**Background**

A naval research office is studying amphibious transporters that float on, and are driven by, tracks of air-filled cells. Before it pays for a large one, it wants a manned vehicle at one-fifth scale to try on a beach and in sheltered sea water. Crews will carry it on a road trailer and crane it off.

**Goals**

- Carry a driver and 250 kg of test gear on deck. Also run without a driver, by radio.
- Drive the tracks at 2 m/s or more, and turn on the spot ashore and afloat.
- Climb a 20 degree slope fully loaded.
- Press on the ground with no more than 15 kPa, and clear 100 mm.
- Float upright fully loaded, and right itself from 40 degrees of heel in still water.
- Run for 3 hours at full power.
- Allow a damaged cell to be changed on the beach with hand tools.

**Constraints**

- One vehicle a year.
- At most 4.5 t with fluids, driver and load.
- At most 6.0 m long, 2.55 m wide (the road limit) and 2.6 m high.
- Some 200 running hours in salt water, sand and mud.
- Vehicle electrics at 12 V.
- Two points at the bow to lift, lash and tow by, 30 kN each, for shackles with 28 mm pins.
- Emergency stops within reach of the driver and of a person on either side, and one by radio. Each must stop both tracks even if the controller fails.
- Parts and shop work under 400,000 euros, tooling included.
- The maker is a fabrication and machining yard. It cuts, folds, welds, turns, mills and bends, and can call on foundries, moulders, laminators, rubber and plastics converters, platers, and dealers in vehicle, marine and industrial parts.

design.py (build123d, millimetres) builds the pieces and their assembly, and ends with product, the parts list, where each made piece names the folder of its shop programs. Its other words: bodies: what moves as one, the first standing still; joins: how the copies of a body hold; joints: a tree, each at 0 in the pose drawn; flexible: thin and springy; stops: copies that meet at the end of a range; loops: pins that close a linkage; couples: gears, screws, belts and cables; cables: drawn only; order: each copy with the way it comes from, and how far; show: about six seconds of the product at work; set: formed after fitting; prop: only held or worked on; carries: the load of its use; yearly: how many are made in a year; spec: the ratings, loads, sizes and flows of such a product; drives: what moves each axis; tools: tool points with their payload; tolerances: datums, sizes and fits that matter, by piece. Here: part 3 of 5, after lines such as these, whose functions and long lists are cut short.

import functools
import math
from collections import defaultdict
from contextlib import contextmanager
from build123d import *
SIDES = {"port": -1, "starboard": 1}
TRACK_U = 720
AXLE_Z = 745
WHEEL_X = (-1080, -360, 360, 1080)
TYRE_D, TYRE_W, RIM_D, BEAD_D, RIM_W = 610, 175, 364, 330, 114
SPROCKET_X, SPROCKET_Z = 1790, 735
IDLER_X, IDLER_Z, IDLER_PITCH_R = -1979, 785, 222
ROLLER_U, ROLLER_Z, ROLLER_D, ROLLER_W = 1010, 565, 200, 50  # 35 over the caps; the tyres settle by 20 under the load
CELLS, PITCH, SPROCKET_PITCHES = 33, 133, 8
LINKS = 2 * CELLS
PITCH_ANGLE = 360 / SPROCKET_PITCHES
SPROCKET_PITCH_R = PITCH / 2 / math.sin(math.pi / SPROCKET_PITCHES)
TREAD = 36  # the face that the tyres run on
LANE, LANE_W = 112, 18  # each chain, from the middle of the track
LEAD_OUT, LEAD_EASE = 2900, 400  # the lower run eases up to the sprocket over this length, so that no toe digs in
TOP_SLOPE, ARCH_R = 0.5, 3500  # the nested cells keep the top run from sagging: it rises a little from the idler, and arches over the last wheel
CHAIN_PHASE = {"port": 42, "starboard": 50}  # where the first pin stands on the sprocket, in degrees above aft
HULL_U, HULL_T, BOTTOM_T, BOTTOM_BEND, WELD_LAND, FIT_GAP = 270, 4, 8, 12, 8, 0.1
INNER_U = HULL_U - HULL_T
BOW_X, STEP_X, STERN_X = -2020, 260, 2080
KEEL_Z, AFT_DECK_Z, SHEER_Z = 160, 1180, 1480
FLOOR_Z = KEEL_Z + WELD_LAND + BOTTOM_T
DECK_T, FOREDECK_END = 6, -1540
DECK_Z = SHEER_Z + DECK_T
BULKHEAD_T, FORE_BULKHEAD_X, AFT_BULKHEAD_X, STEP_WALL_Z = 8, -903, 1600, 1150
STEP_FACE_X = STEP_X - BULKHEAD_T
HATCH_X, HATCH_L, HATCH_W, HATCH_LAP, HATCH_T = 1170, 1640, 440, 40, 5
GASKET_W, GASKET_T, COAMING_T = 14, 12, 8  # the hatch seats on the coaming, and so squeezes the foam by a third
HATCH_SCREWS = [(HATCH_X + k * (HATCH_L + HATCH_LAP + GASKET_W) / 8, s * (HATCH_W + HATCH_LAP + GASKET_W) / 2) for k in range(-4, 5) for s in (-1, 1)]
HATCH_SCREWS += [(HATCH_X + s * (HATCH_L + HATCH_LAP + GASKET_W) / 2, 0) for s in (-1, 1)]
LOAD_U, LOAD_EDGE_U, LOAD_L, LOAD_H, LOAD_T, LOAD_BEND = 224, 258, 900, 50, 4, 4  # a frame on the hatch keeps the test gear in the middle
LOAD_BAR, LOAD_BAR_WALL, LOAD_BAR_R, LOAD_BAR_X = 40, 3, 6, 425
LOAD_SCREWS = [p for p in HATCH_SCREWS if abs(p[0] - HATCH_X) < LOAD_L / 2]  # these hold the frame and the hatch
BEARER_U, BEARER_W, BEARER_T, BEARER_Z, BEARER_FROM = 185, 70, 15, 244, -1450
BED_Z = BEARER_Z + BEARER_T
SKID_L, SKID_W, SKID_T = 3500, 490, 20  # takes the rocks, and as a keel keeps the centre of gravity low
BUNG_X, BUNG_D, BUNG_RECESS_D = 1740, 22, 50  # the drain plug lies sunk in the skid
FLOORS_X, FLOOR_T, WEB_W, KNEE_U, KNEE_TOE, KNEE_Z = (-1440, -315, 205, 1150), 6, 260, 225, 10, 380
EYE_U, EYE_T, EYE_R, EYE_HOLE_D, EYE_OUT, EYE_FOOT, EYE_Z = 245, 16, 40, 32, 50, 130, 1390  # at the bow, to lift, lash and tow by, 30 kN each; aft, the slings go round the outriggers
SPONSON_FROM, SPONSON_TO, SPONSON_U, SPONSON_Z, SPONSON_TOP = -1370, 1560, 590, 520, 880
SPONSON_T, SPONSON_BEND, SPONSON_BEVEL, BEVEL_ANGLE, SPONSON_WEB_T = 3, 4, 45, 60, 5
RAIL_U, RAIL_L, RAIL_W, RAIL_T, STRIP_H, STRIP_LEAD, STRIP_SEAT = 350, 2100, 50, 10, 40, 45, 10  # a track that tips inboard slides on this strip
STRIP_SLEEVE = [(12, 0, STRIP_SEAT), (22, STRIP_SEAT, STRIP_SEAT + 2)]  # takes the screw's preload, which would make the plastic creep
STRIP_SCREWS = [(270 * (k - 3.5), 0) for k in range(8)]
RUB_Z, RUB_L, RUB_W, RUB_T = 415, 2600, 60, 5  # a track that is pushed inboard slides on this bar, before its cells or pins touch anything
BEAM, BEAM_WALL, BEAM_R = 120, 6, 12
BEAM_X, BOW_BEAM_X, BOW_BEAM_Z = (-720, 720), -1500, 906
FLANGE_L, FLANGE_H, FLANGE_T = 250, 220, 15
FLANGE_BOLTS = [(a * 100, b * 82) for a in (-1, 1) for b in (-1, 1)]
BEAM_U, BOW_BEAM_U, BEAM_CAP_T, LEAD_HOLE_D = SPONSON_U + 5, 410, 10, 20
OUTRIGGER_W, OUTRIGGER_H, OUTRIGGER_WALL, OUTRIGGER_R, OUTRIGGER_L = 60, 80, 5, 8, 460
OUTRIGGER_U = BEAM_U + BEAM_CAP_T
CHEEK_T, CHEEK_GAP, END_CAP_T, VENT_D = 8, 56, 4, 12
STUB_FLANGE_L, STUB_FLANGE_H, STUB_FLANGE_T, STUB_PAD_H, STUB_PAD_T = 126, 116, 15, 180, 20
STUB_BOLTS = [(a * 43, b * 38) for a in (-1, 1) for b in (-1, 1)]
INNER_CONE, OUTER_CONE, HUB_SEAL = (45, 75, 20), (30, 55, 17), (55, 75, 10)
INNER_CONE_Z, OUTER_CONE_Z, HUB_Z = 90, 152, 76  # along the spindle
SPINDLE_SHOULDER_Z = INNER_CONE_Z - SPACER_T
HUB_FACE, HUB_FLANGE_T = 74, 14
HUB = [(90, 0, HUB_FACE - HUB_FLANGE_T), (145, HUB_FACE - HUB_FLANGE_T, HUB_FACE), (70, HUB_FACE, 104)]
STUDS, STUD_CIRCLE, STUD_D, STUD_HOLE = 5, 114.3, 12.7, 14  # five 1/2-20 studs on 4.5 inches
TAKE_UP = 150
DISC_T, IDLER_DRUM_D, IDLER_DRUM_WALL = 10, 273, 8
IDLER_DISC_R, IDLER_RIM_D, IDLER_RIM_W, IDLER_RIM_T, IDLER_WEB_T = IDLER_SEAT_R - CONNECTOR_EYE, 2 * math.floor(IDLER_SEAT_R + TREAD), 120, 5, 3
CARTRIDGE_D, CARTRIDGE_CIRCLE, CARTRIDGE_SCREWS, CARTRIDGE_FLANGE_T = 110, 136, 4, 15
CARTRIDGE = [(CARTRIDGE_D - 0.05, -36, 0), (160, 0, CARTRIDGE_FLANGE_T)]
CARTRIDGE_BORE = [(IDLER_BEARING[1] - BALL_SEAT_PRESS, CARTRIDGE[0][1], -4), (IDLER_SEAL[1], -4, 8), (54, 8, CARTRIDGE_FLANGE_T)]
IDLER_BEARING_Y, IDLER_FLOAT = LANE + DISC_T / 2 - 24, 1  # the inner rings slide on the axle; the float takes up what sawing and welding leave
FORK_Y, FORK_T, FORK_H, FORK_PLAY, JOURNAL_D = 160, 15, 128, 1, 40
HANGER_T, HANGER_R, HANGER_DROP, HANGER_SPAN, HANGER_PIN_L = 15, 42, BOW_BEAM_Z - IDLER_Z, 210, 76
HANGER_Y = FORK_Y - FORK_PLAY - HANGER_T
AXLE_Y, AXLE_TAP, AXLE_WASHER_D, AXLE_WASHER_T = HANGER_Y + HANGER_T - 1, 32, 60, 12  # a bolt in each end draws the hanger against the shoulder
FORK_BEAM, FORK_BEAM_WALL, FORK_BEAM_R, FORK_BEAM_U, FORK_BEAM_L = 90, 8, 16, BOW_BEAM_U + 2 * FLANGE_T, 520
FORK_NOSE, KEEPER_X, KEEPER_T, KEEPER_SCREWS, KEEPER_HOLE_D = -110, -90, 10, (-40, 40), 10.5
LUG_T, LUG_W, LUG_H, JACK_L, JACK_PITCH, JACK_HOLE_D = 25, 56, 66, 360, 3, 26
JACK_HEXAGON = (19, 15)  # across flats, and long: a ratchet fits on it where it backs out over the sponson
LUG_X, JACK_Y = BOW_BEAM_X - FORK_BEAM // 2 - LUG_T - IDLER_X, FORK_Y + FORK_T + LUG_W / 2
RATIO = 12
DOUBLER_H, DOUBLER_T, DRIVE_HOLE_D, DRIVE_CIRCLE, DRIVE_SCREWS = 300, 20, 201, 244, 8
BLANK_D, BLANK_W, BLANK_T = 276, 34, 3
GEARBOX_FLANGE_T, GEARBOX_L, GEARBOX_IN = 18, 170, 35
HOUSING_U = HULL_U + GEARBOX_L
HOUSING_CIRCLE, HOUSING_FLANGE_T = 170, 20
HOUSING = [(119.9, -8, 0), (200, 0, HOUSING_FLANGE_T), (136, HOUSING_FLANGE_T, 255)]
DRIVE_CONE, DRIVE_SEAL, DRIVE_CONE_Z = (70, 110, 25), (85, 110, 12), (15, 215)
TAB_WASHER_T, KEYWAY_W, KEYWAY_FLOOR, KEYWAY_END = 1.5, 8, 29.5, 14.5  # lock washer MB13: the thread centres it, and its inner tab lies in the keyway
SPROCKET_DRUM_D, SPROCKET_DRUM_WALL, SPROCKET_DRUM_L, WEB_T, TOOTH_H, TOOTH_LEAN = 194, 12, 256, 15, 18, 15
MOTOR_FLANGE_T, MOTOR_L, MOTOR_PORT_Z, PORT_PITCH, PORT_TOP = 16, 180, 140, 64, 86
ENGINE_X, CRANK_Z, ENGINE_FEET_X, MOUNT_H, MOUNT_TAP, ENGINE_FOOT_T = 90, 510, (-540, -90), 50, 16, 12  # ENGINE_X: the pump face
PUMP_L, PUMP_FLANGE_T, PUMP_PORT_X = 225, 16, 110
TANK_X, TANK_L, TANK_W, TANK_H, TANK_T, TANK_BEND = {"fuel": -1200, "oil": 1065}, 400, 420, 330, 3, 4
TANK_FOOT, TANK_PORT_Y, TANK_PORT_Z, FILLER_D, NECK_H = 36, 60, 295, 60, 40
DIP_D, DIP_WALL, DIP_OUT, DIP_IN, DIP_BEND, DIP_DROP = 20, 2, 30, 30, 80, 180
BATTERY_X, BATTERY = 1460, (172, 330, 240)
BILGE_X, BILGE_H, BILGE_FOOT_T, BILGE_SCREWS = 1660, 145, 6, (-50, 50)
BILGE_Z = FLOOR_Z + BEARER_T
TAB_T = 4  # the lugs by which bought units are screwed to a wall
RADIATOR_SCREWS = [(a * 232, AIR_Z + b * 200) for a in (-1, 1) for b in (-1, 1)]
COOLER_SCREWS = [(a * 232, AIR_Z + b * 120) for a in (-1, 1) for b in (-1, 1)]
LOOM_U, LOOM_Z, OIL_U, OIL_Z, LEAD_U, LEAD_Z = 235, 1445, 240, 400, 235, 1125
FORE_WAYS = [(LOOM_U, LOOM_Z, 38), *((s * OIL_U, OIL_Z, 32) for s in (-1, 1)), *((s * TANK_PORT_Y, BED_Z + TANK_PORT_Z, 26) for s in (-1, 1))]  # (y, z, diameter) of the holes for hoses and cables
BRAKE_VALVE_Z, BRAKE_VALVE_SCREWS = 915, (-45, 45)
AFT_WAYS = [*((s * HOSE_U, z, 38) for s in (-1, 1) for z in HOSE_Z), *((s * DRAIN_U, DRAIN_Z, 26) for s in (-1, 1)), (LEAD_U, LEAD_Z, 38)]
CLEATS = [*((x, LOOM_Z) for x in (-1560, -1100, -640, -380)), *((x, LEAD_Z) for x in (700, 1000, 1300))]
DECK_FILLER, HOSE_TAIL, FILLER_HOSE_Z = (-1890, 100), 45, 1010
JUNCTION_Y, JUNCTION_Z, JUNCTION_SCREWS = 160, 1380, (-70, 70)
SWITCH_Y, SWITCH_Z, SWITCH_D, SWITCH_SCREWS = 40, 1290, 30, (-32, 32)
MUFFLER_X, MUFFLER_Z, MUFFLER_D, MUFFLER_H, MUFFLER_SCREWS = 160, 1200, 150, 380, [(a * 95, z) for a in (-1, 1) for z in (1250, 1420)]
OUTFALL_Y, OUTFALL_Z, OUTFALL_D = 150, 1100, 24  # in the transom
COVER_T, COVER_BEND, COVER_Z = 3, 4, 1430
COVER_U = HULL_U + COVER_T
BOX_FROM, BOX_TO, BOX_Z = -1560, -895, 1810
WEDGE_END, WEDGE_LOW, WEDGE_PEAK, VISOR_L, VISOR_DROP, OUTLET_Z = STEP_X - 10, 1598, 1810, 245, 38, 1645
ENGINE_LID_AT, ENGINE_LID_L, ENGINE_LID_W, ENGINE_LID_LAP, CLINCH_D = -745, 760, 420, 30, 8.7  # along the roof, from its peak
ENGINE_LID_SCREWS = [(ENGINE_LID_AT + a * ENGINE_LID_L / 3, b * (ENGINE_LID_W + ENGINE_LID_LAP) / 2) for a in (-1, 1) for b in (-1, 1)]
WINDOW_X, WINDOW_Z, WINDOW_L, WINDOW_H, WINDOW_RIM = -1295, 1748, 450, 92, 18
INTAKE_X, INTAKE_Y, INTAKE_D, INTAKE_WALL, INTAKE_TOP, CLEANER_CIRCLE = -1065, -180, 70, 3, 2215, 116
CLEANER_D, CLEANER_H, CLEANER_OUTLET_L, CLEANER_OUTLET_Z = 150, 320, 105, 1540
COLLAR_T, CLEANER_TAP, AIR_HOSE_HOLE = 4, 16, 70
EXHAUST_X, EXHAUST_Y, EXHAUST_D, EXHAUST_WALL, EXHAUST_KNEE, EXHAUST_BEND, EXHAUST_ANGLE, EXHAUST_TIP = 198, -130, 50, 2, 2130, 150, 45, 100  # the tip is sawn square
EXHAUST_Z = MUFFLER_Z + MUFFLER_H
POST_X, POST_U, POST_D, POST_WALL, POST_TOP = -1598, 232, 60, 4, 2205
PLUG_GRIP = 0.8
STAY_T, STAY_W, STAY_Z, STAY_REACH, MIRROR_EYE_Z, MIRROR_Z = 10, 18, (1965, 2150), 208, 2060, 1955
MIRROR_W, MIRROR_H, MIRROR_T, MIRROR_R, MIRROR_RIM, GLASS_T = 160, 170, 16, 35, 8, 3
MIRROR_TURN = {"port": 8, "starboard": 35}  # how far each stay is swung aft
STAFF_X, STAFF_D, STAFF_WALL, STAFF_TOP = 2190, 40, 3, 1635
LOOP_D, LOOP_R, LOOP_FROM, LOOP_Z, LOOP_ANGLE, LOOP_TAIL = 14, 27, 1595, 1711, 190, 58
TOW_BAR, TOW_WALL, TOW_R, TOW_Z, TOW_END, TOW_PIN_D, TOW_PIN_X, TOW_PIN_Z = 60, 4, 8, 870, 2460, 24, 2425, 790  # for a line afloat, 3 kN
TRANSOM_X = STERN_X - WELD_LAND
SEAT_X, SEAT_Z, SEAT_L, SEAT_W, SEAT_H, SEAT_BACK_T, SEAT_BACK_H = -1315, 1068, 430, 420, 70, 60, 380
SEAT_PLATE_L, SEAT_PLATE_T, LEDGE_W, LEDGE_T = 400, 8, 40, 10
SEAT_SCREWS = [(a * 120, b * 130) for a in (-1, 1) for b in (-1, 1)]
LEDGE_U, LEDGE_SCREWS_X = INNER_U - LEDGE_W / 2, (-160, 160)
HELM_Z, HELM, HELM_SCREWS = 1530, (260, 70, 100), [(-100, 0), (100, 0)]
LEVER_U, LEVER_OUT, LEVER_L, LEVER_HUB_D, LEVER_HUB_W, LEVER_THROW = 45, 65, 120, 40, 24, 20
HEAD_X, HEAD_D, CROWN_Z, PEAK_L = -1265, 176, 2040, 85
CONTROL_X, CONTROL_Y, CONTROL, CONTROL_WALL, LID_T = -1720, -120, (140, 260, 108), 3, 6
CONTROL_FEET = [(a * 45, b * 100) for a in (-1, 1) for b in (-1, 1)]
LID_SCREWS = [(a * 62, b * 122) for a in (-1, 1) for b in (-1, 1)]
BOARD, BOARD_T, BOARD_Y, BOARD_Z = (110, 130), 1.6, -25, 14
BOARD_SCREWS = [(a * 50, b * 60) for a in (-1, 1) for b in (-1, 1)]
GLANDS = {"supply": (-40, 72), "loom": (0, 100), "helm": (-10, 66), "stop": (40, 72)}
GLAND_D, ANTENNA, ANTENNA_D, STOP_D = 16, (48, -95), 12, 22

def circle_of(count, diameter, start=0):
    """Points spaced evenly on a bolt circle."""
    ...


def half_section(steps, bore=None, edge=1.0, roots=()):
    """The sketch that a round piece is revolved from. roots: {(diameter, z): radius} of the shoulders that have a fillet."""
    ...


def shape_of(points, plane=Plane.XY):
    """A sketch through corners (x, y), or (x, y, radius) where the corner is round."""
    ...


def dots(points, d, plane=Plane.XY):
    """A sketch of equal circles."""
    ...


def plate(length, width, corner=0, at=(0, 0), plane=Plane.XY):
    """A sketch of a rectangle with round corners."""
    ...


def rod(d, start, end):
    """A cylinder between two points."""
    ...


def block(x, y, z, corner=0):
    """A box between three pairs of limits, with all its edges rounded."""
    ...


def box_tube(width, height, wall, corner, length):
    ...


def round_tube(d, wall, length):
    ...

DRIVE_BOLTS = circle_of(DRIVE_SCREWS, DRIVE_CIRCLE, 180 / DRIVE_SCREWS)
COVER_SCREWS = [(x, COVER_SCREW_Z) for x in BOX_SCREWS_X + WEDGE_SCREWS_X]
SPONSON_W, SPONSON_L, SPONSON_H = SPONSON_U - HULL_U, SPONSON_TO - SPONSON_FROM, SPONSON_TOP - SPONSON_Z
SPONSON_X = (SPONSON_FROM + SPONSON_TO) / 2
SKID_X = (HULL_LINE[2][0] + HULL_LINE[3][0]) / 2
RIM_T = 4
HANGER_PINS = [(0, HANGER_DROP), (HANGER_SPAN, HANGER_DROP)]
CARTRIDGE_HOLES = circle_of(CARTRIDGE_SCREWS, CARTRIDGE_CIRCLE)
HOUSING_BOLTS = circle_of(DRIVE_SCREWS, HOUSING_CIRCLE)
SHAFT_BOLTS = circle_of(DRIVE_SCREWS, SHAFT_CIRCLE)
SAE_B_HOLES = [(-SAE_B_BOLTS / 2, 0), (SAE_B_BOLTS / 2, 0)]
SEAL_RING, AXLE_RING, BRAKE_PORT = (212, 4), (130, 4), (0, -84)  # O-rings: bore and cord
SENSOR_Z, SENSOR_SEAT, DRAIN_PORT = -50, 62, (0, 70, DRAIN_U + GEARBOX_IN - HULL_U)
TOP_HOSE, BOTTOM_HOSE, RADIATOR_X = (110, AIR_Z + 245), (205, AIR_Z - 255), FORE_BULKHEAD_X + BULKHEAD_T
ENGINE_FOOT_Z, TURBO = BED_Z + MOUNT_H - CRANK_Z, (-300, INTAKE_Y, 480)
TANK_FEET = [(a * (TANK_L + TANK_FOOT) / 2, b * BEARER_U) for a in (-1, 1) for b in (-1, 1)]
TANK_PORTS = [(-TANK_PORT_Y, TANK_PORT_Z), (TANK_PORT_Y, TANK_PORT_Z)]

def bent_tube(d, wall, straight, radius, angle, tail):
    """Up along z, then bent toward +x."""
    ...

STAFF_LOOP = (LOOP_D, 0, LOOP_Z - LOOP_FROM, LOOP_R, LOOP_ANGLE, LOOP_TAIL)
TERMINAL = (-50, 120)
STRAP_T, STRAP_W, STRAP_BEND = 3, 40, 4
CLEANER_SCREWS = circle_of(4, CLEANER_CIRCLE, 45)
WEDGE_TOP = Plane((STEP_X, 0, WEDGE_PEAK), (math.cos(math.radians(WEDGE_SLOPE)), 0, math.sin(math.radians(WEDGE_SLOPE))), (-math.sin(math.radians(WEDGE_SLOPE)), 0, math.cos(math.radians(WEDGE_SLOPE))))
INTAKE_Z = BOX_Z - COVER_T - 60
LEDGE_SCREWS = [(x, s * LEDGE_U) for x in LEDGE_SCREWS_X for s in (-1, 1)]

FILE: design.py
@functools.cache
def make_seat():
    half, back = SEAT_L / 2, SEAT_L / 2 - SEAT_BACK_T
    with BuildPart() as seat:
        side = [(-half, 0, 10), (half, 0, 30), (half, SEAT_BACK_H, 25), (back, SEAT_BACK_H, 25), (back, SEAT_H, 30), (-half, SEAT_H, 40)]
        extrude(shape_of(side, Plane.XZ), SEAT_W / 2, both=True)
        extrude(dots(SEAT_SCREWS, 8), 16, mode=Mode.SUBTRACT)
    return seat.part


@functools.cache
def make_helm():
    """z = 0 bears on the front of the box and y looks up. The key and the stop button stand beside the levers."""
    width, height, depth = HELM
    with BuildPart() as helm:
        extrude(plate(width, height, 8), depth)
        for s in (-1, 1):
            add(rod(LEVER_HUB_D + 0.2, *((s * LEVER_U + e * (LEVER_HUB_W / 2 + 0.1), height / 2 - 10, LEVER_OUT) for e in (-1, 1))), mode=Mode.SUBTRACT)
        add(rod(STOP_D, (-100, height / 2, LEVER_OUT), (-100, height / 2 + 15, LEVER_OUT)))
        add(rod(40, (100, height / 2, LEVER_OUT), (100, height / 2 + 30, LEVER_OUT)))
        extrude(dots(HELM_SCREWS, 6), 16, mode=Mode.SUBTRACT)
    return helm.part


@functools.cache
def make_helm_lever():
    with BuildPart() as lever:
        revolve(half_section([(12, 0, LEVER_L - 50), (30, LEVER_L - 50, LEVER_L)], edge=4))
        add(rod(LEVER_HUB_D, (0, -LEVER_HUB_W / 2, 0), (0, LEVER_HUB_W / 2, 0)))
    return lever.part


PEAK_T = 4
BROW_Z = CROWN_Z - PEAK_T - HEAD_D / 2


@functools.cache
def make_driver():
    """A seated figure, to show the room that he has"""
    back, seat, r = SEAT_X + SEAT_L / 2 - SEAT_BACK_T, SEAT_Z + SEAT_H, HEAD_D / 2
    shoulder, knee = seat + 600, back - 590
    with BuildPart() as driver:
        add(block((back - 210, back), (-175, 175), (seat, shoulder), 60))
        head = [(0, shoulder - 20), (55, shoulder - 20), (55, BROW_Z - 160), (r, BROW_Z - 110, 60), (r, BROW_Z + r, r - 1), (0, BROW_Z + r)]
        revolve(Pos(HEAD_X, 0, 0) * shape_of(head, Plane.XZ), Axis((HEAD_X, 0, 0), (0, 0, 1)))
        arm = [(back - 60, shoulder - 20, 40), (back - 150, shoulder - 20, 40), (back - 130, seat + 350), (back - 250, seat + 490, 20), (back - 290, seat + 440, 20), (back - 120, seat + 230, 40), (back - 40, seat + 260, 40)]
        leg = [(back - 100, seat), (back - 100, seat + 150), (knee, seat + 130, 60), (knee + 10, seat - 290), (knee - 130, seat - 320, 15), (knee - 130, seat - 360), (knee + 110, seat - 360, 30), (knee + 120, seat)]
        for s in (-1, 1):
            extrude(shape_of(arm, Plane.XZ.offset(s * 190)), 35, both=True)
            extrude(shape_of(leg, Plane.XZ.offset(s * 110)), 55, both=True)
    return driver.part


@functools.cache
def make_peaked_cap():
    """z = 0 lies at the brow, and the peak looks ahead."""
    r, out = HEAD_D / 2, HEAD_D / 2 + PEAK_T
    with BuildPart() as cap:
        revolve(shape_of([(r, -15), (out, -15), (out, out, out - 1), (0, out), (0, r), (r, r, r - 1)], Plane.XZ))
        with BuildSketch(Plane.XY.offset(-15)):
            add(plate(out + PEAK_L, HEAD_D - 16, 60, (-(out + PEAK_L) / 2, 0)))
            Circle(r + PEAK_T / 2, mode=Mode.SUBTRACT)
        extrude(amount=2 * PEAK_T)
    return cap.part


@functools.cache
def make_post():
    return round_tube(POST_D, POST_WALL, POST_TOP - DECK_Z)


@functools.cache
def make_tube_plug(d, wall):
    with BuildPart() as plug:
        revolve(half_section([(d - 2 * wall + PLUG_GRIP, -16, 0), (d, 0, d / 10)], edge=1.5))
    return plug.part


@functools.cache
def make_grommet(d, wall):
    """z = 0 is the outside of the wall."""
    with BuildPart() as grommet:
        revolve(half_section([(d + 1.4, -wall - 3, -wall), (d, -wall, 0), (d + 4, 0, 2)], [(d - 6, -wall - 3, 2)], 0))
    return grommet.part


@functools.cache
def make_cable_cleat():
    """z = 0 lies on the hull side."""
    reach = INNER_U - LOOM_U
    with BuildPart() as cleat:
        add(block((-20, 20), (-25, 25), (0, 3)))
        add(block((-6, 6), (-18, 18), (0, reach + 10)))
        add(block((-6, 6), (-14, 14), (reach - 6, reach + 6)), mode=Mode.SUBTRACT)
    return cleat.part


@functools.cache
def make_mirror_stay():
    """A vee from the post to the mirror's eye, which is its origin."""
    reach = POST_D / 2 - STAY_REACH
    with BuildPart() as stay:
        with BuildSketch():
            for z in STAY_Z:
                rise = z - MIRROR_EYE_Z
                Rectangle(math.hypot(reach, rise) + STAY_W, STAY_W, rotation=math.degrees(math.atan2(rise, reach)), align=(Align.MIN, Align.CENTER))
            Circle(18)
            add(plate(-2 * reach, -4 * reach), mode=Mode.INTERSECT)
            Circle(4.5, mode=Mode.SUBTRACT)
        extrude(amount=STAY_T)
    return stay.part


def mirror_glass(plane=Plane.XY, play=0):
    return plate(MIRROR_W - 2 * (MIRROR_RIM - play), MIRROR_H - 2 * (MIRROR_RIM - play), MIRROR_R - MIRROR_RIM + play, plane=plane)


@functools.cache
def make_mirror_head():
    """z = 0 bears on the stay; the glass looks along +z."""
    eye = MIRROR_EYE_Z - MIRROR_Z
    with BuildPart() as head:
        extrude(plate(MIRROR_W, MIRROR_H, MIRROR_R), MIRROR_T)
        fillet(head.faces().sort_by(Axis.Z)[0].edges(), 10)
        add(block((-14, 14), (eye - 40, eye + 14), (0, MIRROR_T)))
        extrude(mirror_glass(Plane.XY.offset(MIRROR_T), 1), -GLASS_T, mode=Mode.SUBTRACT)
        extrude(dots([(0, eye)], 8), MIRROR_T, mode=Mode.SUBTRACT)
    return head.part


@functools.cache
def make_mirror_glass():
    with BuildPart() as glass:
        extrude(mirror_glass(), GLASS_T)
    return glass.part


@functools.cache
def make_tow_bar():
    with BuildPart() as bar:
        add(box_tube(TOW_BAR, TOW_BAR, TOW_WALL, TOW_R, TOW_END - TRANSOM_X))
        extrude(dots([(0, TOW_PIN_X - TRANSOM_X)], TOW_PIN_D + 2 * FIT_GAP, Plane.XZ), TOW_BAR, both=True, mode=Mode.SUBTRACT)
    return bar.part


@functools.cache
def make_tow_pin():
    with BuildPart() as pin:
        extrude(dots([(0, 0)], TOW_PIN_D), TOW_Z + TOW_BAR / 2 + 6 - TOW_PIN_Z)
    return pin.part


@functools.cache
def make_staff():
    return round_tube(STAFF_D, STAFF_WALL, STAFF_TOP - TOW_Z - TOW_BAR / 2)


@functools.cache
def make_staff_bracket():
    with BuildPart() as bracket:
        extrude(shape_of([(-155, -60, 8), (90, -35, 20), (90, 35, 20), (-155, 60, 8)]), DECK_T)
        extrude(dots([(0, 0)], STAFF_D + 2 * FIT_GAP), DECK_T, mode=Mode.SUBTRACT)
    return bracket.part


@functools.cache
def make_staff_loop():
    return bent_tube(*STAFF_LOOP)


# Controls


@functools.cache
def make_control_box():
    length, width, height = CONTROL
    with BuildPart() as box:
        extrude(plate(length, width, 10), height)
        extrude(plate(length - 2 * CONTROL_WALL, width - 2 * CONTROL_WALL, 7, plane=Plane.XY.offset(CONTROL_WALL)), height, mode=Mode.SUBTRACT)
        extrude(dots(LID_SCREWS, 13), height)
        extrude(dots([(x, y + BOARD_Y) for x, y in BOARD_SCREWS], 7), BOARD_Z)
        extrude(dots(LID_SCREWS, 4, Plane.XY.offset(height)), -14, mode=Mode.SUBTRACT)
        extrude(dots([(x, y + BOARD_Y) for x, y in BOARD_SCREWS], 3, Plane.XY.offset(BOARD_Z)), -8, mode=Mode.SUBTRACT)
        extrude(dots(CONTROL_FEET, 6.6), CONTROL_WALL, mode=Mode.SUBTRACT)
        extrude(dots(GLANDS.values(), GLAND_D), CONTROL_WALL, mode=Mode.SUBTRACT)
    return box.part


@functools.cache
def make_control_lid():
    with BuildPart() as lid:
        extrude(plate(*CONTROL[:2], 10), LID_T)
        fillet(lid.faces().sort_by(Axis.Z)[-1].edges(), 2)
        extrude(dots(LID_SCREWS, 4.5), LID_T, mode=Mode.SUBTRACT)
        extrude(dots([ANTENNA], ANTENNA_D), LID_T, mode=Mode.SUBTRACT)
    return lid.part


@functools.cache
def make_control_board():
    with BuildPart() as board:
        extrude(plate(*BOARD), BOARD_T)
        extrude(dots(BOARD_SCREWS, 3.2), BOARD_T, mode=Mode.SUBTRACT)
    return board.part


@functools.cache
def make_gland():
    with BuildPart() as gland:
        add(nut(0, 19, 3.5))
        revolve(half_section([(GLAND_D, -8, 0), (15.2, 0, 5.5), (21.2, 5.5, 19), (18, 22, 25)], [(10.4, -8, 25)], 0))
    return gland.part


@functools.cache
def make_receiver():
    with BuildPart() as receiver:
        revolve(half_section([(ANTENNA_D, -14, 0), (44, 0, 22), (18, 30, 90)], edge=2))
    return receiver.part


@functools.cache
def make_stop_button():
    with BuildPart() as button:
        revolve(shape_of([(0, -50), (STOP_D / 2, -50), (STOP_D / 2, 0), (15, 0), (15, 14), (20, 16), (20, 30, 8), (0, 30)], Plane.XZ))
    return button.part


# Standard parts


def nut(d, flats, height, collar=0):
    with BuildPart() as part:
        with BuildSketch():
            RegularPolygon(flats / 2, 6, major_radius=False)
        extrude(amount=height)
        if collar:
            add(rod(0.85 * flats, (0, 0, height), (0, 0, height + collar)))
        if d:
            add(rod(d, (0, 0, 0), (0, 0, height + collar)), mode=Mode.SUBTRACT)
    return part.part


HEX_HEADS = {6: (10, 4), 8: (13, 5.3), 10: (16, 6.4), 12: (18, 7.5), 16: (24, 10)}
LOCK_NUTS = {16: (24, 14.8, 4.8), 20: (30, 18, 6)}
WASHER_T = 3
CAP_HEADS = {3: (5.5, 2.5), 4: (7, 3), 6: (10, 5), 8: (13, 6), 10: (16, 8), 12: (18, 10), 16: (24, 14)}


@functools.cache
def make_lock_nut(d):
    return nut(d, *LOCK_NUTS[d])


@functools.cache
def make_jack_screw():
    with BuildPart() as screw:
        add(nut(0, *JACK_HEXAGON))
        add(rod(24, (0, 0, 0), (0, 0, -JACK_L)))
    return screw.part


@functools.cache
def make_jack_nut():
    return nut(24, 36, 21.5)


@functools.cache
def make_bolt(d, length):
    with BuildPart() as bolt:
        add(nut(0, *HEX_HEADS[d]))
        add(rod(d, (0, 0, 0), (0, 0, -length)))
    return bolt.part


@functools.cache
def make_screw(d, length, button=False):
    head, key = CAP_HEADS[d]
    height = 0.55 * d if button else d
    with BuildPart() as screw:
        crown = [(0.875 * d, 0), (0.875 * d, 0.1 * d), (0.72 * d, 0.3 * d), (0.4 * d, height)] if button else [(head / 2, 0), (head / 2, height)]
        revolve(shape_of([(0, -length), (d / 2, -length), (d / 2, 0), *crown, (0, height)], Plane.XZ))
        with BuildSketch(Plane.XY.offset(height)):
            RegularPolygon((key - button) / 2, 6, major_radius=False)
        extrude(amount=-0.55 * height, mode=Mode.SUBTRACT)
    return screw.part


@functools.cache
def make_clinch_nut():
    with BuildPart() as clinch:
        revolve(half_section([(CLINCH_D, -0.9, 0), (11, 0, 4)], [(6, -0.9, 4)], 0))
    return clinch.part


@functools.cache
def make_o_ring(size):
    bore, cord = size
    with BuildPart() as ring:
        Torus((bore + cord) / 2, cord / 2)
    return ring.part


@functools.cache
def make_washer(d=37, bore=21):
    return round_tube(d, (d - bore) / 2, WASHER_T)


# The chain. Pin 0 and the cell that follows it stand on the sprocket; the pins count clockwise, seen from port


ROAD_R = TYRE_D / 2 - TREAD


def root_of(f, a, b):
    """Where f is zero, from two guesses."""
    fa = f(a)
    for _ in range(20):
        if abs(fb := f(b)) < 1e-5:
            break
        a, b, fa = b, b - fb * (b - a) / (fb - fa), fb
    return b


def rise_at(slope):
    """How high the pins lie over the lower run where they leave the sprocket at a slope."""
    return SPROCKET_Z - SPROCKET_PITCH_R * math.cos(slope) - AXLE_Z + ROAD_R


EXIT_SLOPE = root_of(lambda slope: rise_at(slope) - LEAD_EASE * math.tan(slope), 0.2, 0.3)
EXIT_X = SPROCKET_X + SPROCKET_PITCH_R * math.sin(EXIT_SLOPE)


def walk(phase, slack):
    """The pins, each a pitch from the last, and what they lack to close. The slack moves the arch of the top run aft."""
    slope, drop = math.radians(TOP_SLOPE), ARCH_R - IDLER_PITCH_R
    run = WHEEL_X[-1] - IDLER_X + slack
    arch = (IDLER_X + run * math.cos(slope) + drop * math.sin(slope), IDLER_Z + run * math.sin(slope) - drop * math.cos(slope), ARCH_R)
    wheels = [(WHEEL_X[0], AXLE_Z, ROAD_R), (IDLER_X, IDLER_Z, IDLER_PITCH_R), arch, (SPROCKET_X, SPROCKET_Z, SPROCKET_PITCH_R)]
    pairs = list(zip(wheels, wheels[1:]))
    leaves = [math.atan2(b[1] - a[1], b[0] - a[0]) + math.acos((a[2] - b[2]) / math.dist(a[:2], b[:2])) for a, b in pairs] + [EXIT_SLOPE - math.pi / 2]
    meets = [-math.pi / 2, *leaves[:-1]]
    arcs = [(meet - leave) % math.tau * wheel[2] for meet, leave, wheel in zip(meets, leaves, wheels)]
    runs = [math.sqrt(math.dist(a[:2], b[:2]) ** 2 - (a[2] - b[2]) ** 2) for a, b in pairs] + [0]
    lead_out = sum(arcs + runs)
    whole = lead_out + EXIT_X - WHEEL_X[0]

    def at(s):
        s %= whole
        for (x, z, r), meet, arc, run in zip(wheels, meets, arcs, runs):
            if s <= arc + run:
                a, on = meet - min(s, arc) / r, max(s - arc, 0)
                return x + r * math.cos(a) + on * math.sin(a), z + r * math.sin(a) - on * math.cos(a)
            s -= arc + run
        return EXIT_X - s, AXLE_Z - ROAD_R + rise_at(EXIT_SLOPE) * math.expm1(max(LEAD_OUT - s, 0) / LEAD_EASE) / math.expm1(LEAD_OUT / LEAD_EASE)

    s = start = lead_out - (math.radians(phase) - leaves[-1]) * SPROCKET_PITCH_R
    pins = [at(s)]
    for _ in range(LINKS):
        s += PITCH
        for _ in range(7):
            s += PITCH - math.dist(at(s), pins[-1])
        pins.append(at(s))
    return pins[:-1], s - start - whole


@functools.cache
def chain(phase):
    """(x, z) of every pin, with pin 0 at that angle on the sprocket."""
    steps, rest = divmod(phase, PITCH_ANGLE)
    if steps:
        return [chain(rest)[(k - int(steps)) % LINKS] for k in range(LINKS)]
    return walk(rest, root_of(lambda slack: walk(rest, slack)[1], -300, -250))[0]


def heading(pins, k):
    (x0, z0), (x1, z1) = pins[k % LINKS], pins[(k + 1) % LINKS]
    return math.degrees(math.atan2(z1 - z0, x1 - x0))


def bend_at(pins, k):
    return (heading(pins, k - 1) - heading(pins, k) + 180) % 360 - 180


# Placing, joining and the order of assembly. Every screw goes in with a sealing thread locker, which the joins don't list

PLACES, BODIES, JOINS, JOINTS, ORDER = defaultdict(list), defaultdict(list), [], [], [[]]
LOOPS, STOPS, COUPLES, DRIVES = [], [], [], []
UP, AFT, FLIP = Vector(0, 0, 1), Vector(1, 0, 0), Rot(180, 0, 0)


def across(s, x, u, z, turn=0):
    """A place whose z looks outboard and whose y looks up."""
    return Pos(x, s * u, z) * Rot(0, 0, 90 + 90 * s) * Rot(90, 0, 0) * Rot(0, 0, -s * turn)


def lengthwise(s, u, t, x=0, z=0):
    """A place for a plate drawn in x and z, between u and u + t."""
    return Pos(x, s * (u + t / 2) + t / 2, z) * Rot(90, 0, 0)


def facing(way, x, y=0, z=0):
    """A place whose z looks aft (1) or ahead (-1) and whose y looks up."""
    return Location(Plane((x, y, z), (0, way, 0), (way, 0, 0)))


def lift(z):
    return Pos(0, 0, z)


def spot(place, point):
    return (place * Pos(*point)).position


def along(place, *way):
    return spot(place, way) - place.position


def numbers(vector):
    return [round(v, 4) + 0 for v in vector]


def put(piece, place, body="hull", to=(), how="weld"):
    """One copy: its place, its body and what it is joined to. Gives its name."""
    PLACES[piece].append(place)
    name = f"{piece}-{len(PLACES[piece])}"
    BODIES[body].append(name)
    JOINS.extend([name, other, how] for other in to)
    return name


def step(copies, *moves, **words):
    """One step of the order; the moves lead from the copies' place outward."""
    way = {"path": [numbers(m) for m in moves]} if moves[1:] else {"from": numbers(moves[0].normalized()), "travel": round(moves[0].length)} if moves else {}
    ORDER[-1].append({"put": [copies] if isinstance(copies, str) else copies, **way, **words})
    return copies


@contextmanager
def group(name, *moves, **words):
    """What is built aside, and then put in as one."""
    ORDER.append([])
    yield
    steps = ORDER.pop()
    ORDER[-1].append({"group": name, "steps": steps})
    step("@" + name, *moves, **words)


def fasten(piece, place, points=((0, 0),), travel=60, body="hull", **join):
    """Screws, nuts or studs on the face z = 0 of a place; they come along its z."""
    return step([put(piece, place * Pos(*p), body, **join) for p in points], along(place, 0, 0, travel))


def hinge(name, on, moves, at, **words):
    JOINTS.append({"name": name, "type": "hinge", "on": on, "moves": moves, "at": numbers(at), "axis": [0, 1, 0], **words})


def bearing(piece, place, inner_body, outer_body, seat, travel, shaft=()):
    """Both rings go in together, along +z of their place; the outer one is pressed into its seat, and the inner one onto a shaft if one is given."""
    rings = [put(f"{piece} inner ring", place, inner_body, shaft, "press"), put(f"{piece} outer ring", place, outer_body, [seat], "press")]
    return step(rings, along(place, 0, 0, -travel))


STOP_U, STOP_GLAND = OUTRIGGER_U + OUTRIGGER_L + END_CAP_T, Pos(BEAM_X[0], LOOM_U, AXLE_Z + BEAM / 2)


def stay_place(side):
    """The eye of a mirror's stay; its z looks aft and inboard, and its y up."""
    s = SIDES[side]
    return Pos(POST_X, s * POST_U, MIRROR_EYE_Z) * Rot(0, 0, -s * MIRROR_TURN[side]) * facing(1, 0, s * STAY_REACH)


def build_hull():
    """The frame comes first, and is then plated."""
    walls = [step(put("Fore bulkhead", facing(1, FORE_BULKHEAD_X)))]
    bearers = [step(put("Bearer", Pos(0, s * BEARER_U, BEARER_Z), to=walls), Vector(0, 150 * s, 0)) for s in SIDES.values()]
    walls.append(step(put("Aft bulkhead", facing(1, AFT_BULKHEAD_X), to=bearers), 100 * AFT))
    floors = [step(put(name, facing(1, x - FLOOR_T / 2), to=bearers), -550 * UP) for name, places in (("Beam floor", BEAM_X), ("Floor", FLOORS_X)) for x in places]
    bottom = step(put("Hull bottom", Pos(), to=[*walls, *floors]), -1400 * UP)
    step(put("Skid", Pos(SKID_X, 0, KEEL_Z + WELD_LAND - SKID_T), to=[bottom]), -50 * UP)
    step(put("Bilge pad", Pos(BILGE_X, 0, FLOOR_Z) * Rot(0, 0, 90), to=[bottom]), 100 * UP)
    sides, sponsons = [], {}
    for side, s in SIDES.items():
        with group(f"{side} hull side", Vector(0, 100 * s, 0)):
            sides.append(step(put("Hull side", lengthwise(s, INNER_U, HULL_T), to=[bottom, *walls, *floors])))
            doubler = step(put("Doubler", lengthwise(s, INNER_U - DOUBLER_T, DOUBLER_T, SPROCKET_X, SPROCKET_Z), to=[sides[-1], walls[1], bottom]), Vector(0, -50 * s, 0))
            step(put("Blanking ring", across(s, SPROCKET_X, INNER_U - DOUBLER_T - BLANK_T, SPROCKET_Z), to=[doubler]), Vector(0, -50 * s, 0))
            step(put("Seat ledge", Pos(SEAT_X, s * LEDGE_U, SEAT_Z - SEAT_PLATE_T - LEDGE_T), to=sides[-1:]), Vector(0, -50 * s, 0))
        fasten("Rubbing bar", across(s, 0, HULL_U, RUB_Z), to=sides[-1:])
        with group(f"{side} sponson", Vector(0, 100 * s, 0)):
            shell = step(put(f"{side.title()} sponson", Pos(0, s * HULL_U, SPONSON_Z), to=sides[-1:]))
            stations = (SPONSON_FROM + 1.5 * SPONSON_WEB_T, SPONSON_TO - 1.5 * SPONSON_WEB_T, *WHEEL_X)
            webs = step([put("Sponson web", facing(s, x - s * SPONSON_WEB_T / 2, s * HULL_U, SPONSON_Z), to=[shell, sides[-1]]) for x in stations], 400 * UP)
            fasten("Wear rail", Pos(0, s * RAIL_U, SPONSON_Z) * FLIP, to=[shell])
            step([put("Stub pad", across(s, x, SPONSON_U, AXLE_Z), to=[shell]) for x in WHEEL_X], Vector(0, 60 * s, 0))
        sponsons[s] = [shell, sides[-1], *webs[:2]]
    wall = step(put("Step wall", facing(1, STEP_FACE_X), to=sides), 400 * UP)
    foredeck = step(put("Foredeck", lift(SHEER_Z), to=[*sides, bottom]), 50 * UP)
    aft_deck = step(put("Aft deck", lift(AFT_DECK_Z), to=[*sides, bottom, wall, walls[1]]), 350 * UP)
    step(put("Coaming", lift(AFT_DECK_Z + DECK_T), to=[aft_deck]), 50 * UP)
    fasten("Deck filler", Pos(*DECK_FILLER, DECK_Z), to=[foredeck])
    for x, web in zip(BEAM_X, floors):
        beam = step(put("Cross beam", across(-1, x, -BEAM_U, AXLE_Z), to=[*sides, web, *(parts[0] for parts in sponsons.values())]), Vector(0, -1300, 0))
        for s in SIDES.values():
            arm, = fasten("Outrigger", across(s, x, OUTRIGGER_U, AXLE_Z), to=fasten("Beam cap", across(s, x, BEAM_U, AXLE_Z), to=[beam]))
            fasten("Stop cap" if x == BEAM_X[0] else "Outrigger cap", across(s, x, OUTRIGGER_U + OUTRIGGER_L, AXLE_Z), to=[arm])
            step([put("Roller cheek", across(s, x, ROLLER_U, ROLLER_Z) * lift(z), to=[arm]) for z in (-CHEEK_GAP / 2 - CHEEK_T, CHEEK_GAP / 2)], -60 * UP)
    beam = step(put("Bow beam", across(-1, BOW_BEAM_X, -BOW_BEAM_U, BOW_BEAM_Z), to=sides), Vector(0, -1000, 0))
    for s in SIDES.values():
        fasten("Beam flange", across(s, BOW_BEAM_X, BOW_BEAM_U, BOW_BEAM_Z), to=[beam])
        fasten("Sponson deck", Pos(SPONSON_X, s * (HULL_U + SPONSON_W / 2), SPONSON_TOP), to=sponsons[s])
        step(put("Lifting eye", lengthwise(s, EYE_U - EYE_T / 2, EYE_T, BOW_X + WELD_LAND, EYE_Z) * Rot(0, 0, 180), to=[bottom]), -60 * AFT)

    bar = step(put("Tow bar", facing(1, TRANSOM_X, 0, TOW_Z), to=[bottom]), 100 * AFT)
    step(put("Tow pin", Pos(TOW_PIN_X, 0, TOW_PIN_Z), to=[bar]), 150 * UP)
    bracket = step(put("Staff bracket", Pos(STAFF_X, 0, AFT_DECK_Z + DECK_T), to=[aft_deck]), 400 * UP)
    staff = step(put("Staff", Pos(STAFF_X, 0, TOW_Z + TOW_BAR / 2), to=[bar, bracket]), 700 * UP)
    step(put("Staff loop", Pos(STAFF_X - (STAFF_D + LOOP_D) / 2, 0, LOOP_FROM), to=[staff]), 100 * UP)
    posts = []
    for side, s in SIDES.items():
        posts += fasten("Post", Pos(POST_X, s * POST_U, DECK_Z) * Rot(0, 0, 90 * s), to=[foredeck])
        step(put("Mirror stay", place := stay_place(side) * Rot(0, 90 - 90 * s, 0) * lift(-STAY_T / 2), to=posts[-1:]), along(place, 50, 0, 0))

    fasten("Staff plug", Pos(STAFF_X, 0, STAFF_TOP), travel=30, to=[staff], how="press")
    for post, s in zip(posts, SIDES.values()):
        fasten("Post plug", Pos(POST_X, s * POST_U, POST_TOP), to=[post], how="press")
    for x, ways in ((FORE_BULKHEAD_X, FORE_WAYS), (AFT_BULKHEAD_X, AFT_WAYS)):
        for y, z, d in ways:
            fasten(f"Grommet {d}", facing(-1, x, y, z), travel=20)
    fasten("Filler cap", Pos(*DECK_FILLER, DECK_Z + NECK_H), travel=40)
    fasten("Drain plug", Pos(BUNG_X, 0, FLOOR_Z - BOTTOM_T) * FLIP, travel=40)
    fasten("Gland", STOP_GLAND)
    for s in SIDES.values():
        fasten("Wear strip", place := Pos(0, s * RAIL_U, SPONSON_Z - RAIL_T) * FLIP)
        fasten("Strip sleeve", place, STRIP_SCREWS)
        fasten("Screw M8x20", place * lift(STRIP_SLEEVE[-1][2]), STRIP_SCREWS)
        fasten("Stop button", across(s, BEAM_X[0], STOP_U, AXLE_Z), travel=80)


def build_wheels(side, s):
    """Rollers, spindles and wheels."""
    out = Vector(0, s, 0)
    for k, x in enumerate(BEAM_X, 1):
        place, roller, half = across(s, x, ROLLER_U, ROLLER_Z), f"{side} roller {k}", CHEEK_GAP / 2
        step([put("Roller tyre", place, roller), put("Roller core", place, roller), put("Roller sleeve", place * lift(-half))], -200 * UP)
        fasten("Bolt M16x100", place * lift(half + CHEEK_T), travel=120)
        fasten("Lock nut M16", place * FLIP * lift(half + CHEEK_T))
        hinge(roller, "hull", roller, place.position)  # it meets the caps only when the track tips

    for k, x in enumerate(WHEEL_X, 1):
        place, wheel = across(s, x, SPONSON_U, AXLE_Z), f"{side} wheel {k}"
        with group(f"{wheel} stub", 100 * out):
            fasten("Spindle", place, to=[step(put("Stub flange", place * lift(STUB_PAD_T)))])
        fasten("Bolt M12x30", place * lift(STUB_PAD_T + STUB_FLANGE_T), STUB_BOLTS, 200)
        fasten("Cone spacer", place * lift(SPINDLE_SHOULDER_Z), travel=130)
        on_hub, studs, cone_end = place * lift(HUB_Z), circle_of(STUDS, STUD_CIRCLE), OUTER_CONE_Z + OUTER_CONE[2]
        with group(f"{wheel} hub", 150 * out):
            hub = step(put("Hub", on_hub, wheel))
            step([put("Wheel stud", on_hub * Pos(*p, HUB_FACE - HUB_FLANGE_T), wheel, [hub], "press") for p in studs], -110 * out)
            bearing("Inner hub bearing", place * lift(INNER_CONE_Z), "hull", wheel, hub, 60)
            bearing("Outer hub bearing", place * lift(cone_end) * FLIP, "hull", wheel, hub, 60)
            step(put("Hub seal", on_hub * lift(HUB_SEAL[2]) * FLIP, wheel, [hub], "press"), -30 * out)
        fasten("Washer M20", place * lift(cone_end))
        fasten("Spindle nut", place * lift(cone_end + WASHER_T))
        fasten("Grease cap", on_hub * lift(HUB[-1][2]), body=wheel, to=[hub], how="press")
        step([put(piece, across(s, x, TRACK_U, AXLE_Z), wheel) for piece in ("Rim", "Tyre")], 450 * out)
        fasten("Wheel nut", on_hub * lift(HUB_FACE + RIM_T), studs, 120, wheel)
        hinge(wheel, "hull", wheel, (x, s * TRACK_U, AXLE_Z))

def build_idler(side, s):
    """The fork, and the idler that slides in it."""
    out, idler, slide = Vector(0, s, 0), f"{side} idler", f"{side} take-up"
    middle = across(s, IDLER_X, TRACK_U, IDLER_Z)
    ends, arms, lugs = [middle, middle * Rot(0, 180, 0)], [], []
    with group(f"{side} fork", 200 * out):
        place = across(s, BOW_BEAM_X, FORK_BEAM_U - FLANGE_T, BOW_BEAM_Z)
        beam, = fasten("Fork beam", place * lift(FLANGE_T), to=[step(put("Beam flange", place))])
        for e in (-1, 1):
            arms.append(step(put("Fork arm", lengthwise(s, TRACK_U + e * (FORK_Y + FORK_T / 2) - FORK_T / 2, FORK_T, IDLER_X, BOW_BEAM_Z), to=[beam]), FORK_BEAM_L * out))
            lugs.append(facing(1, IDLER_X + LUG_X, s * (TRACK_U + e * JACK_Y), BOW_BEAM_Z))
        lug_copies = [step(put("Jack lug", lug, to=[arm, beam]), -60 * AFT) for lug, arm in zip(lugs, arms)]
        fasten("Fork cap", place * lift(FLANGE_T + FORK_BEAM_L), to=[beam])
    fasten("Bolt M16x55", place * lift(FLANGE_T), FLANGE_BOLTS)
    fasten("Lock nut M16", place * FLIP * lift(FLANGE_T), FLANGE_BOLTS)

    with group(idler, -380 * AFT):
        drum = step(put("Idler drum", middle * lift(DISC_T / 2 - LANE), idler))
        web = step(put("Idler web", ends[1] * lift(IDLER_RIM_W / 2), idler, [drum]), -80 * out)
        rim = step(put("Idler rim", middle * lift(-IDLER_RIM_W / 2), idler, [web]), 200 * out)
        step(put("Idler web", middle * lift(IDLER_RIM_W / 2), idler, [drum, rim]), 80 * out)
        for end in ends:
            fasten("Idler disc", end * lift(LANE - DISC_T / 2), body=idler, to=[drum])
        step(put("Idler axle", middle, slide), 350 * out)
        for k, end in enumerate(ends, 1):
            seat = end * lift(LANE + DISC_T / 2)
            with group(f"{idler} cartridge {k}", along(end, 0, 0, 140)):
                cartridge = step(put("Bearing cartridge", seat, idler))
                step(put("Idler seal", seat * lift(CARTRIDGE_BORE[1][2]) * FLIP, idler, [cartridge], "press"), along(end, 0, 0, -50))
                bearing("Idler bearing", end * lift(IDLER_BEARING_Y), slide, idler, cartridge, 50)
                step(put("Drum seal", seat * lift(CARTRIDGE[0][1]), idler, [cartridge], "press"), along(end, 0, 0, -30))
            fasten("Bolt M10x25", seat * lift(CARTRIDGE_FLANGE_T), CARTRIDGE_HOLES, body=idler)
        for k, e in enumerate((-1, 1), 1):
            with group(f"{idler} hanger {k}", 40 * e * out):
                hanger = step(put("Idler hanger", lengthwise(s, TRACK_U + e * (HANGER_Y + HANGER_T / 2) - HANGER_T / 2, HANGER_T, IDLER_X, IDLER_Z), slide))
                riders = step([put("Hanger pin", across(s * e, IDLER_X + x, e * TRACK_U + HANGER_Y, IDLER_Z + z), slide, [hanger]) for x, z in HANGER_PINS], 30 * e * out)
            fasten("Axle washer", tip := across(s * e, IDLER_X, e * TRACK_U + HANGER_Y + HANGER_T, IDLER_Z), body=slide)
            fasten("Bolt M16x40", tip * lift(AXLE_WASHER_T), body=slide)

    for e, k, lug, lug_copy in zip((-1, 1), (1, 2), lugs, lug_copies):
        u = TRACK_U + e * (FORK_Y + FORK_T)
        step(put("Slot keeper", lengthwise(s, u + (e - 1) * KEEPER_T / 2, KEEPER_T, IDLER_X, BOW_BEAM_Z)), 60 * e * out)
        fasten("Bolt M10x25", across(s * e, IDLER_X + KEEPER_X, e * u + KEEPER_T, BOW_BEAM_Z), [(0, z) for z in KEEPER_SCREWS])
        jack = f"{side} jack {k}"
        with group(jack, (JACK_L - 40) * AFT):
            screw = step(put("Jack screw", lug * lift(HANGER_SPAN + JOURNAL_D / 2 + JACK_L - LUG_X), jack))
            step(put("Jack nut", lug * lift(LUG_T + FORK_BEAM), jack), -JACK_L * AFT)
        JOINTS.append({"name": jack, "type": "screw", "on": "hull", "moves": jack, "at": numbers(lug.position), "axis": [1, 0, 0], "pitch": JACK_PITCH,
                       "range": [0, 360 * (LUG_X + LUG_T - HANGER_SPAN - JOURNAL_D // 2 + JACK_PITCH) // JACK_PITCH], "comes_out": True, "holds_by": [screw, lug_copy]})
    # The pull of the track holds the hangers on the screws. Ahead of the drawn place slot and screws leave 40 more, for 1.2 of wear in every joint, which a new track's length bars
    JOINTS.append({"name": slide, "type": "slide", "on": "hull", "moves": slide, "at": numbers(middle.position + HANGER_DROP * UP), "axis": [1, 0, 0], "range": [0, TAKE_UP],
                   "after": {f"{side} jack {k}": 360 * TAKE_UP // JACK_PITCH for k in (1, 2)}, "holds_by": [screw, riders[-1]]})
    STOPS.append({"joint": slide, "at": TAKE_UP, "between": [riders[-1], arms[-1]]})
    hinge(idler, slide, idler, middle.position)


def sprocket_turn(side):
    return Rot(0, 0, -SIDES[side] * (CHAIN_PHASE[side] - PITCH_ANGLE / 2))


def build_final_drive(side, s):
    """Motor, gearbox, axle and sprocket."""
    out, sprocket, rotor = Vector(0, s, 0), f"{side} sprocket", f"{side} motor"
    turn = sprocket_turn(side)
    box, axle, middle = (across(s, SPROCKET_X, u, SPROCKET_Z) for u in (HULL_U, HOUSING_U, TRACK_U))
    with group(f"{side} gearbox", 100 * out):
        gears = step([put("Gearbox case", box), put("Gearbox input", box, rotor), put("Gearbox output", box * turn, sprocket)])
        step(put("Gearbox seal", box * lift(SEAL_RING[1] * 0.4)), -60 * out)
        step(put("Axle ring", box * lift(GEARBOX_L - AXLE_RING[1] * 0.4)), 60 * out)
    fasten("Screw M16x40", box * lift(GEARBOX_FLANGE_T), DRIVE_BOLTS)

    with group(f"{side} axle", 100 * out):
        housing = step(put("Axle housing", axle))
        cone, _ = bearing("Drive bearing", axle * lift(DRIVE_CONE_Z[1] + DRIVE_CONE[2]) * FLIP, sprocket, "hull", housing, 60)
        fasten("Drive seal", axle * lift(HOUSING[-1][2] - DRIVE_SEAL[2]), to=[housing], how="press")
        shaft = fasten("Drive shaft", axle * turn, travel=360, body=sprocket, to=[cone], how="press")  # a tube through the housing backs the cone, so that its rollers bear none of the force
        bearing("Drive bearing", axle * lift(DRIVE_CONE_Z[0]), sprocket, "hull", housing, 130, shaft)
        fasten("Tab washer", back := axle * turn * lift(DRIVE_CONE_Z[0]) * FLIP, travel=120, body=sprocket)
        fasten("Shaft nut", back * lift(TAB_WASHER_T), travel=120, body=sprocket)  # it drives the inboard cone on until the end play is just gone
    fasten("Screw M12x40", axle * lift(HOUSING_FLANGE_T), HOUSING_BOLTS)

    with group(sprocket, 200 * out):
        drum = step(put("Sprocket drum", middle * lift(-SPROCKET_DRUM_L / 2), sprocket))
        step(put("Sprocket web", middle * turn, sprocket, [drum]), 160 * out)
        for e in (-1, 1):
            step(put("Sprocket disc", middle * turn * lift(e * LANE - DISC_T / 2), sprocket, [drum]), 60 * e * out)
    fasten("Screw M16x35", middle * turn * lift(WEB_T), SHAFT_BOLTS, 180, sprocket)

    place = box * lift(-GEARBOX_IN)
    with group(rotor, -75 * out, 600 * UP):
        motor = step([put("Motor case", place), put("Motor shaft", place, rotor)])
        fasten("Speed sensor", place * Pos(0, SENSOR_SEAT, SENSOR_Z) * Rot(-90, 0, 0))
    fasten("Screw M12x35", place * FLIP * lift(MOTOR_FLANGE_T), SAE_B_HOLES, 45)
    hinge(f"{side} drive", "hull", sprocket, middle.position)
    hinge(rotor, "hull", rotor, place.position)
    COUPLES.append({"follows": rotor, "drive": f"{side} drive", "ratio": RATIO, "between": gears[1:], "unit": True})
    # 50 cm3 at 250 and 420 bar, and 1500 rpm. When the engine's pickup shows it slowing, the pumps are stroked back: both tracks get the rated torque up to 420 degrees a second.
    # Four tonnes on a slope of 20 degrees ask 1800 N m of each sprocket, and speeding up by 0.5 m/s2 another 230
    DRIVES.append({"joint": f"{side} drive", "by": motor, "rated": 2150, "peak": 3600, "speed": 750, "brake": True})


def build_tank(fluid, turn):
    place = Pos(TANK_X[fluid], 0, BED_Z) * Rot(0, 0, turn)
    with group(f"{fluid} tank", 1300 * UP):
        top = step(put("Tank top", place))
        step([put("Dip tube", place * Pos(TANK_L / 2 + DIP_OUT, y, z) * Rot(180, 0, 0) * Rot(0, -90, 0), to=[top]) for y, z in TANK_PORTS], along(place, -60, 0, 0))
        step(put("Tank tub", place, to=[top]), -380 * UP)
        fasten("Filler neck" if fluid == "oil" else "Hose neck", place * lift(TANK_H), travel=40, to=[top])
        if fluid == "oil":  # the fuel comes down a hose from the deck
            fasten("Filler cap", place * lift(TANK_H + NECK_H), travel=40)
    fasten("Screw M10x16", place * lift(TANK_T), TANK_FEET)


ENGINE_AT, RADIATOR_AT = lift(CRANK_Z), Pos(RADIATOR_X, 0, 0)
PUMPS = [Pos(ENGINE_X + k * PUMP_L, 0, CRANK_Z) for k in range(2)]  # port, starboard


def build_engine_room():
    build_tank("fuel", 0)
    step(put("Oil cooler", Pos(FORE_BULKHEAD_X, 0, 0)), 700 * UP)
    fasten("Screw M8x12", facing(-1, FORE_BULKHEAD_X - TAB_T), COOLER_SCREWS)
    step(put("Radiator", RADIATOR_AT), 800 * UP)
    fasten("Screw M8x12", facing(1, RADIATOR_X + TAB_T), RADIATOR_SCREWS)
    for piece, y, z, screws in (("Junction box", JUNCTION_Y, JUNCTION_Z, [(x, 0) for x in JUNCTION_SCREWS]), ("Battery switch", SWITCH_Y, SWITCH_Z, [(0, z) for z in SWITCH_SCREWS])):
        fasten(piece, place := facing(-1, STEP_FACE_X, y, z))
        fasten("Screw M8x12", place * lift(TAB_T), screws)
    fasten("Skin fitting", facing(1, TRANSOM_X, OUTFALL_Y, OUTFALL_Z))
    step(put("Bilge pump", place := Pos(BILGE_X, 0, BILGE_Z) * Rot(0, 0, 90)), 1100 * UP)
    fasten("Screw M10x20", place * lift(BILGE_FOOT_T), [(x, 0) for x in BILGE_SCREWS])

    feet = [(x, s * BEARER_U) for x in ENGINE_FEET_X for s in SIDES.values()]
    fasten("Engine mount", lift(BED_Z), feet)
    step(put("Engine", ENGINE_AT), 3 * UP, 45 * AFT, 1300 * UP)  # the fan slides into its shroud
    fasten("Screw M10x25", ENGINE_AT * lift(ENGINE_FOOT_Z + ENGINE_FOOT_T), feet, 30)
    for place in PUMPS:
        step(put("Pump", place), 60 * AFT, 420 * UP, 450 * AFT, 450 * UP)
        for y, _ in SAE_B_HOLES:
            step(put("Screw M12x35", place * facing(1, PUMP_FLANGE_T, y)), 36 * AFT, Vector(0, 1.2 * y, 0), 470 * UP, 250 * AFT)
    step(put("Muffler", Pos()), 450 * UP)
    fasten("Screw M8x12", facing(-1, STEP_FACE_X - TAB_T, EXHAUST_Y), MUFFLER_SCREWS)

    build_tank("oil", 180)
    step(put("Battery tray", Pos(BATTERY_X, 0, BED_Z)), 1000 * UP)
    battery = step(put("Battery", place := Pos(BATTERY_X, 0, BED_Z + STRAP_T)), 1000 * UP)
    step(put("Battery strap", place), 1000 * UP)
    fasten("Screw M10x20", place * lift(STRAP_T), [(0, s * BEARER_U) for s in SIDES.values()])
    fasten("Main fuse", place * Pos(*TERMINAL, BATTERY[2]), to=[battery], how="clamp")
    step(put("Brake valve", place := facing(1, AFT_BULKHEAD_X + BULKHEAD_T, 0, BRAKE_VALVE_Z)), 400 * UP)
    fasten("Screw M8x12", place * lift(TAB_T), [(y, 0) for y in BRAKE_VALVE_SCREWS])
    for x, z in CLEATS:
        step(put("Cable cleat", across(-1, x, -INNER_U, z), to=["Hull side-2"], how="glue"), Vector(0, -80, 0), 120 * AFT, 450 * UP)


CONTROL_AT = Pos(CONTROL_X, CONTROL_Y, DECK_Z)
BOARD_AT = CONTROL_AT * Pos(0, BOARD_Y, BOARD_Z)
HELM_AT = facing(1, BOX_FROM + COVER_T, 0, HELM_Z)


def build_topsides():
    step(put("Hatch gasket", place := lift(AFT_DECK_Z + DECK_T)), 400 * UP)
    step(put("Hatch", place * lift(COAMING_T)), 400 * UP)
    top = place * lift(COAMING_T + HATCH_T)
    fasten("Button screw M6x12", top, [p for p in HATCH_SCREWS if p not in LOAD_SCREWS])
    with group("load frame", 400 * UP):
        rail = step(put("Load rail", middle := top * Pos(HATCH_X, 0, 0)))
        bars = step([put("Load bar", top * across(-1, HATCH_X + e * LOAD_BAR_X, -LOAD_U, LOAD_T + LOAD_BEND + LOAD_BAR / 2), to=[rail]) for e in (-1, 1)], Vector(0, -50, 0))
        step(put("Load rail", middle * Rot(0, 0, 180), to=bars), Vector(0, -50, 0))
    fasten("Button screw M6x16", top * lift(LOAD_T), LOAD_SCREWS)

    with group("seat", 500 * UP):
        step(put("Seat plate", place := Pos(SEAT_X, 0, SEAT_Z - SEAT_PLATE_T)))
        seat, = fasten("Seat", place * lift(SEAT_PLATE_T))
        fasten("Screw M8x20", place * FLIP, SEAT_SCREWS)
    fasten("Screw M8x20", place * lift(SEAT_PLATE_T), LEDGE_SCREWS)
    driver = step(put("Driver", Pos(), to=[seat], how="rests"), 900 * UP)
    fasten("Peaked cap", Pos(HEAD_X, 0, BROW_Z), travel=120, to=[driver], how="rests")

    with group("machinery box", 650 * UP):
        box = step(put("Machinery box", Pos()))
        step(put("Box front", facing(1, BOX_FROM), to=[box]), -50 * AFT)
        step(put("Box back", facing(1, BOX_TO - COVER_T), to=[box]), 50 * AFT)
        collar, = fasten("Stack collar", Pos(INTAKE_X, INTAKE_Y, BOX_Z), to=[box])
        stack, = fasten("Intake stack", Pos(INTAKE_X, INTAKE_Y, INTAKE_Z), travel=100, to=[collar])
        fasten(f"Grommet {AIR_HOSE_HOLE}", facing(-1, BOX_TO - COVER_T, INTAKE_Y, CLEANER_OUTLET_Z), travel=20)
        pane, = fasten("Window pane", place := across(-1, WINDOW_X, COVER_U, WINDOW_Z), to=[box], how="glue")
        fasten("Window frame", place * lift(COVER_T), to=[pane], how="glue")
        step(put("Air cleaner", place := Pos(INTAKE_X, INTAKE_Y, BOX_Z - COVER_T)), -400 * UP)
        fasten("Button screw M6x20", place * lift(COVER_T + COLLAR_T), CLEANER_SCREWS)
        pivots = {f"{side} lever": spot(HELM_AT, (s * LEVER_U, HELM[1] / 2 - 10, LEVER_OUT)) for side, s in SIDES.items()}
        step([put("Helm", HELM_AT), *(put("Helm lever", Pos(at), lever) for lever, at in pivots.items())], 40 * AFT, 350 * UP)
        fasten("Button screw M6x16", HELM_AT * FLIP * lift(COVER_T), HELM_SCREWS)
    for lever, at in pivots.items():
        hinge(lever, "hull", lever, at, range=[-LEVER_THROW, LEVER_THROW], holds_by="hand")
    with group("wedge cover", 420 * UP):
        cover, roof = step(put("Wedge cover", Pos())), Location(WEDGE_TOP)
        step(put("Wedge back", facing(1, WEDGE_END - COVER_T), to=[cover]), -200 * UP)
        step([put("Clinch nut", roof * Pos(*p, -COVER_T) * FLIP, to=[cover], how="press") for p in ENGINE_LID_SCREWS], along(roof, 0, 0, -30))
    fasten("Engine lid", roof)
    fasten("Button screw M6x12", roof * lift(COVER_T), ENGINE_LID_SCREWS)
    for s in SIDES.values():  # hexagon heads, which a spanner reaches from above, between cover and track
        fasten("Bolt M6x10", across(s, 0, COVER_U, 0), [(-s * x, z) for x, z in COVER_SCREWS], 15)
    fasten("Precleaner", Pos(INTAKE_X, INTAKE_Y, INTAKE_TOP), travel=100, to=[stack], how="clamp")
    fasten("Exhaust stack", Pos(EXHAUST_X, EXHAUST_Y, EXHAUST_Z), travel=260, to=["Muffler-1"], how="clamp")

    fasten("Control box", CONTROL_AT, to=["Foredeck-1"], how="glue")  # bedded in sealant, over the holes in the deck
    fasten("Button screw M6x10", CONTROL_AT * lift(CONTROL_WALL), CONTROL_FEET, 130)
    fasten("Gland", CONTROL_AT * lift(CONTROL_WALL), GLANDS.values(), 130)
    fasten("Control board", BOARD_AT, travel=130)
    fasten("Screw M3x8", BOARD_AT * lift(BOARD_T), BOARD_SCREWS, 130)
    fasten("Control lid", place := CONTROL_AT * lift(CONTROL[2]))
    fasten("Screw M4x16", place * lift(LID_T), LID_SCREWS)
    fasten("Receiver", place * lift(LID_T), [ANTENNA])
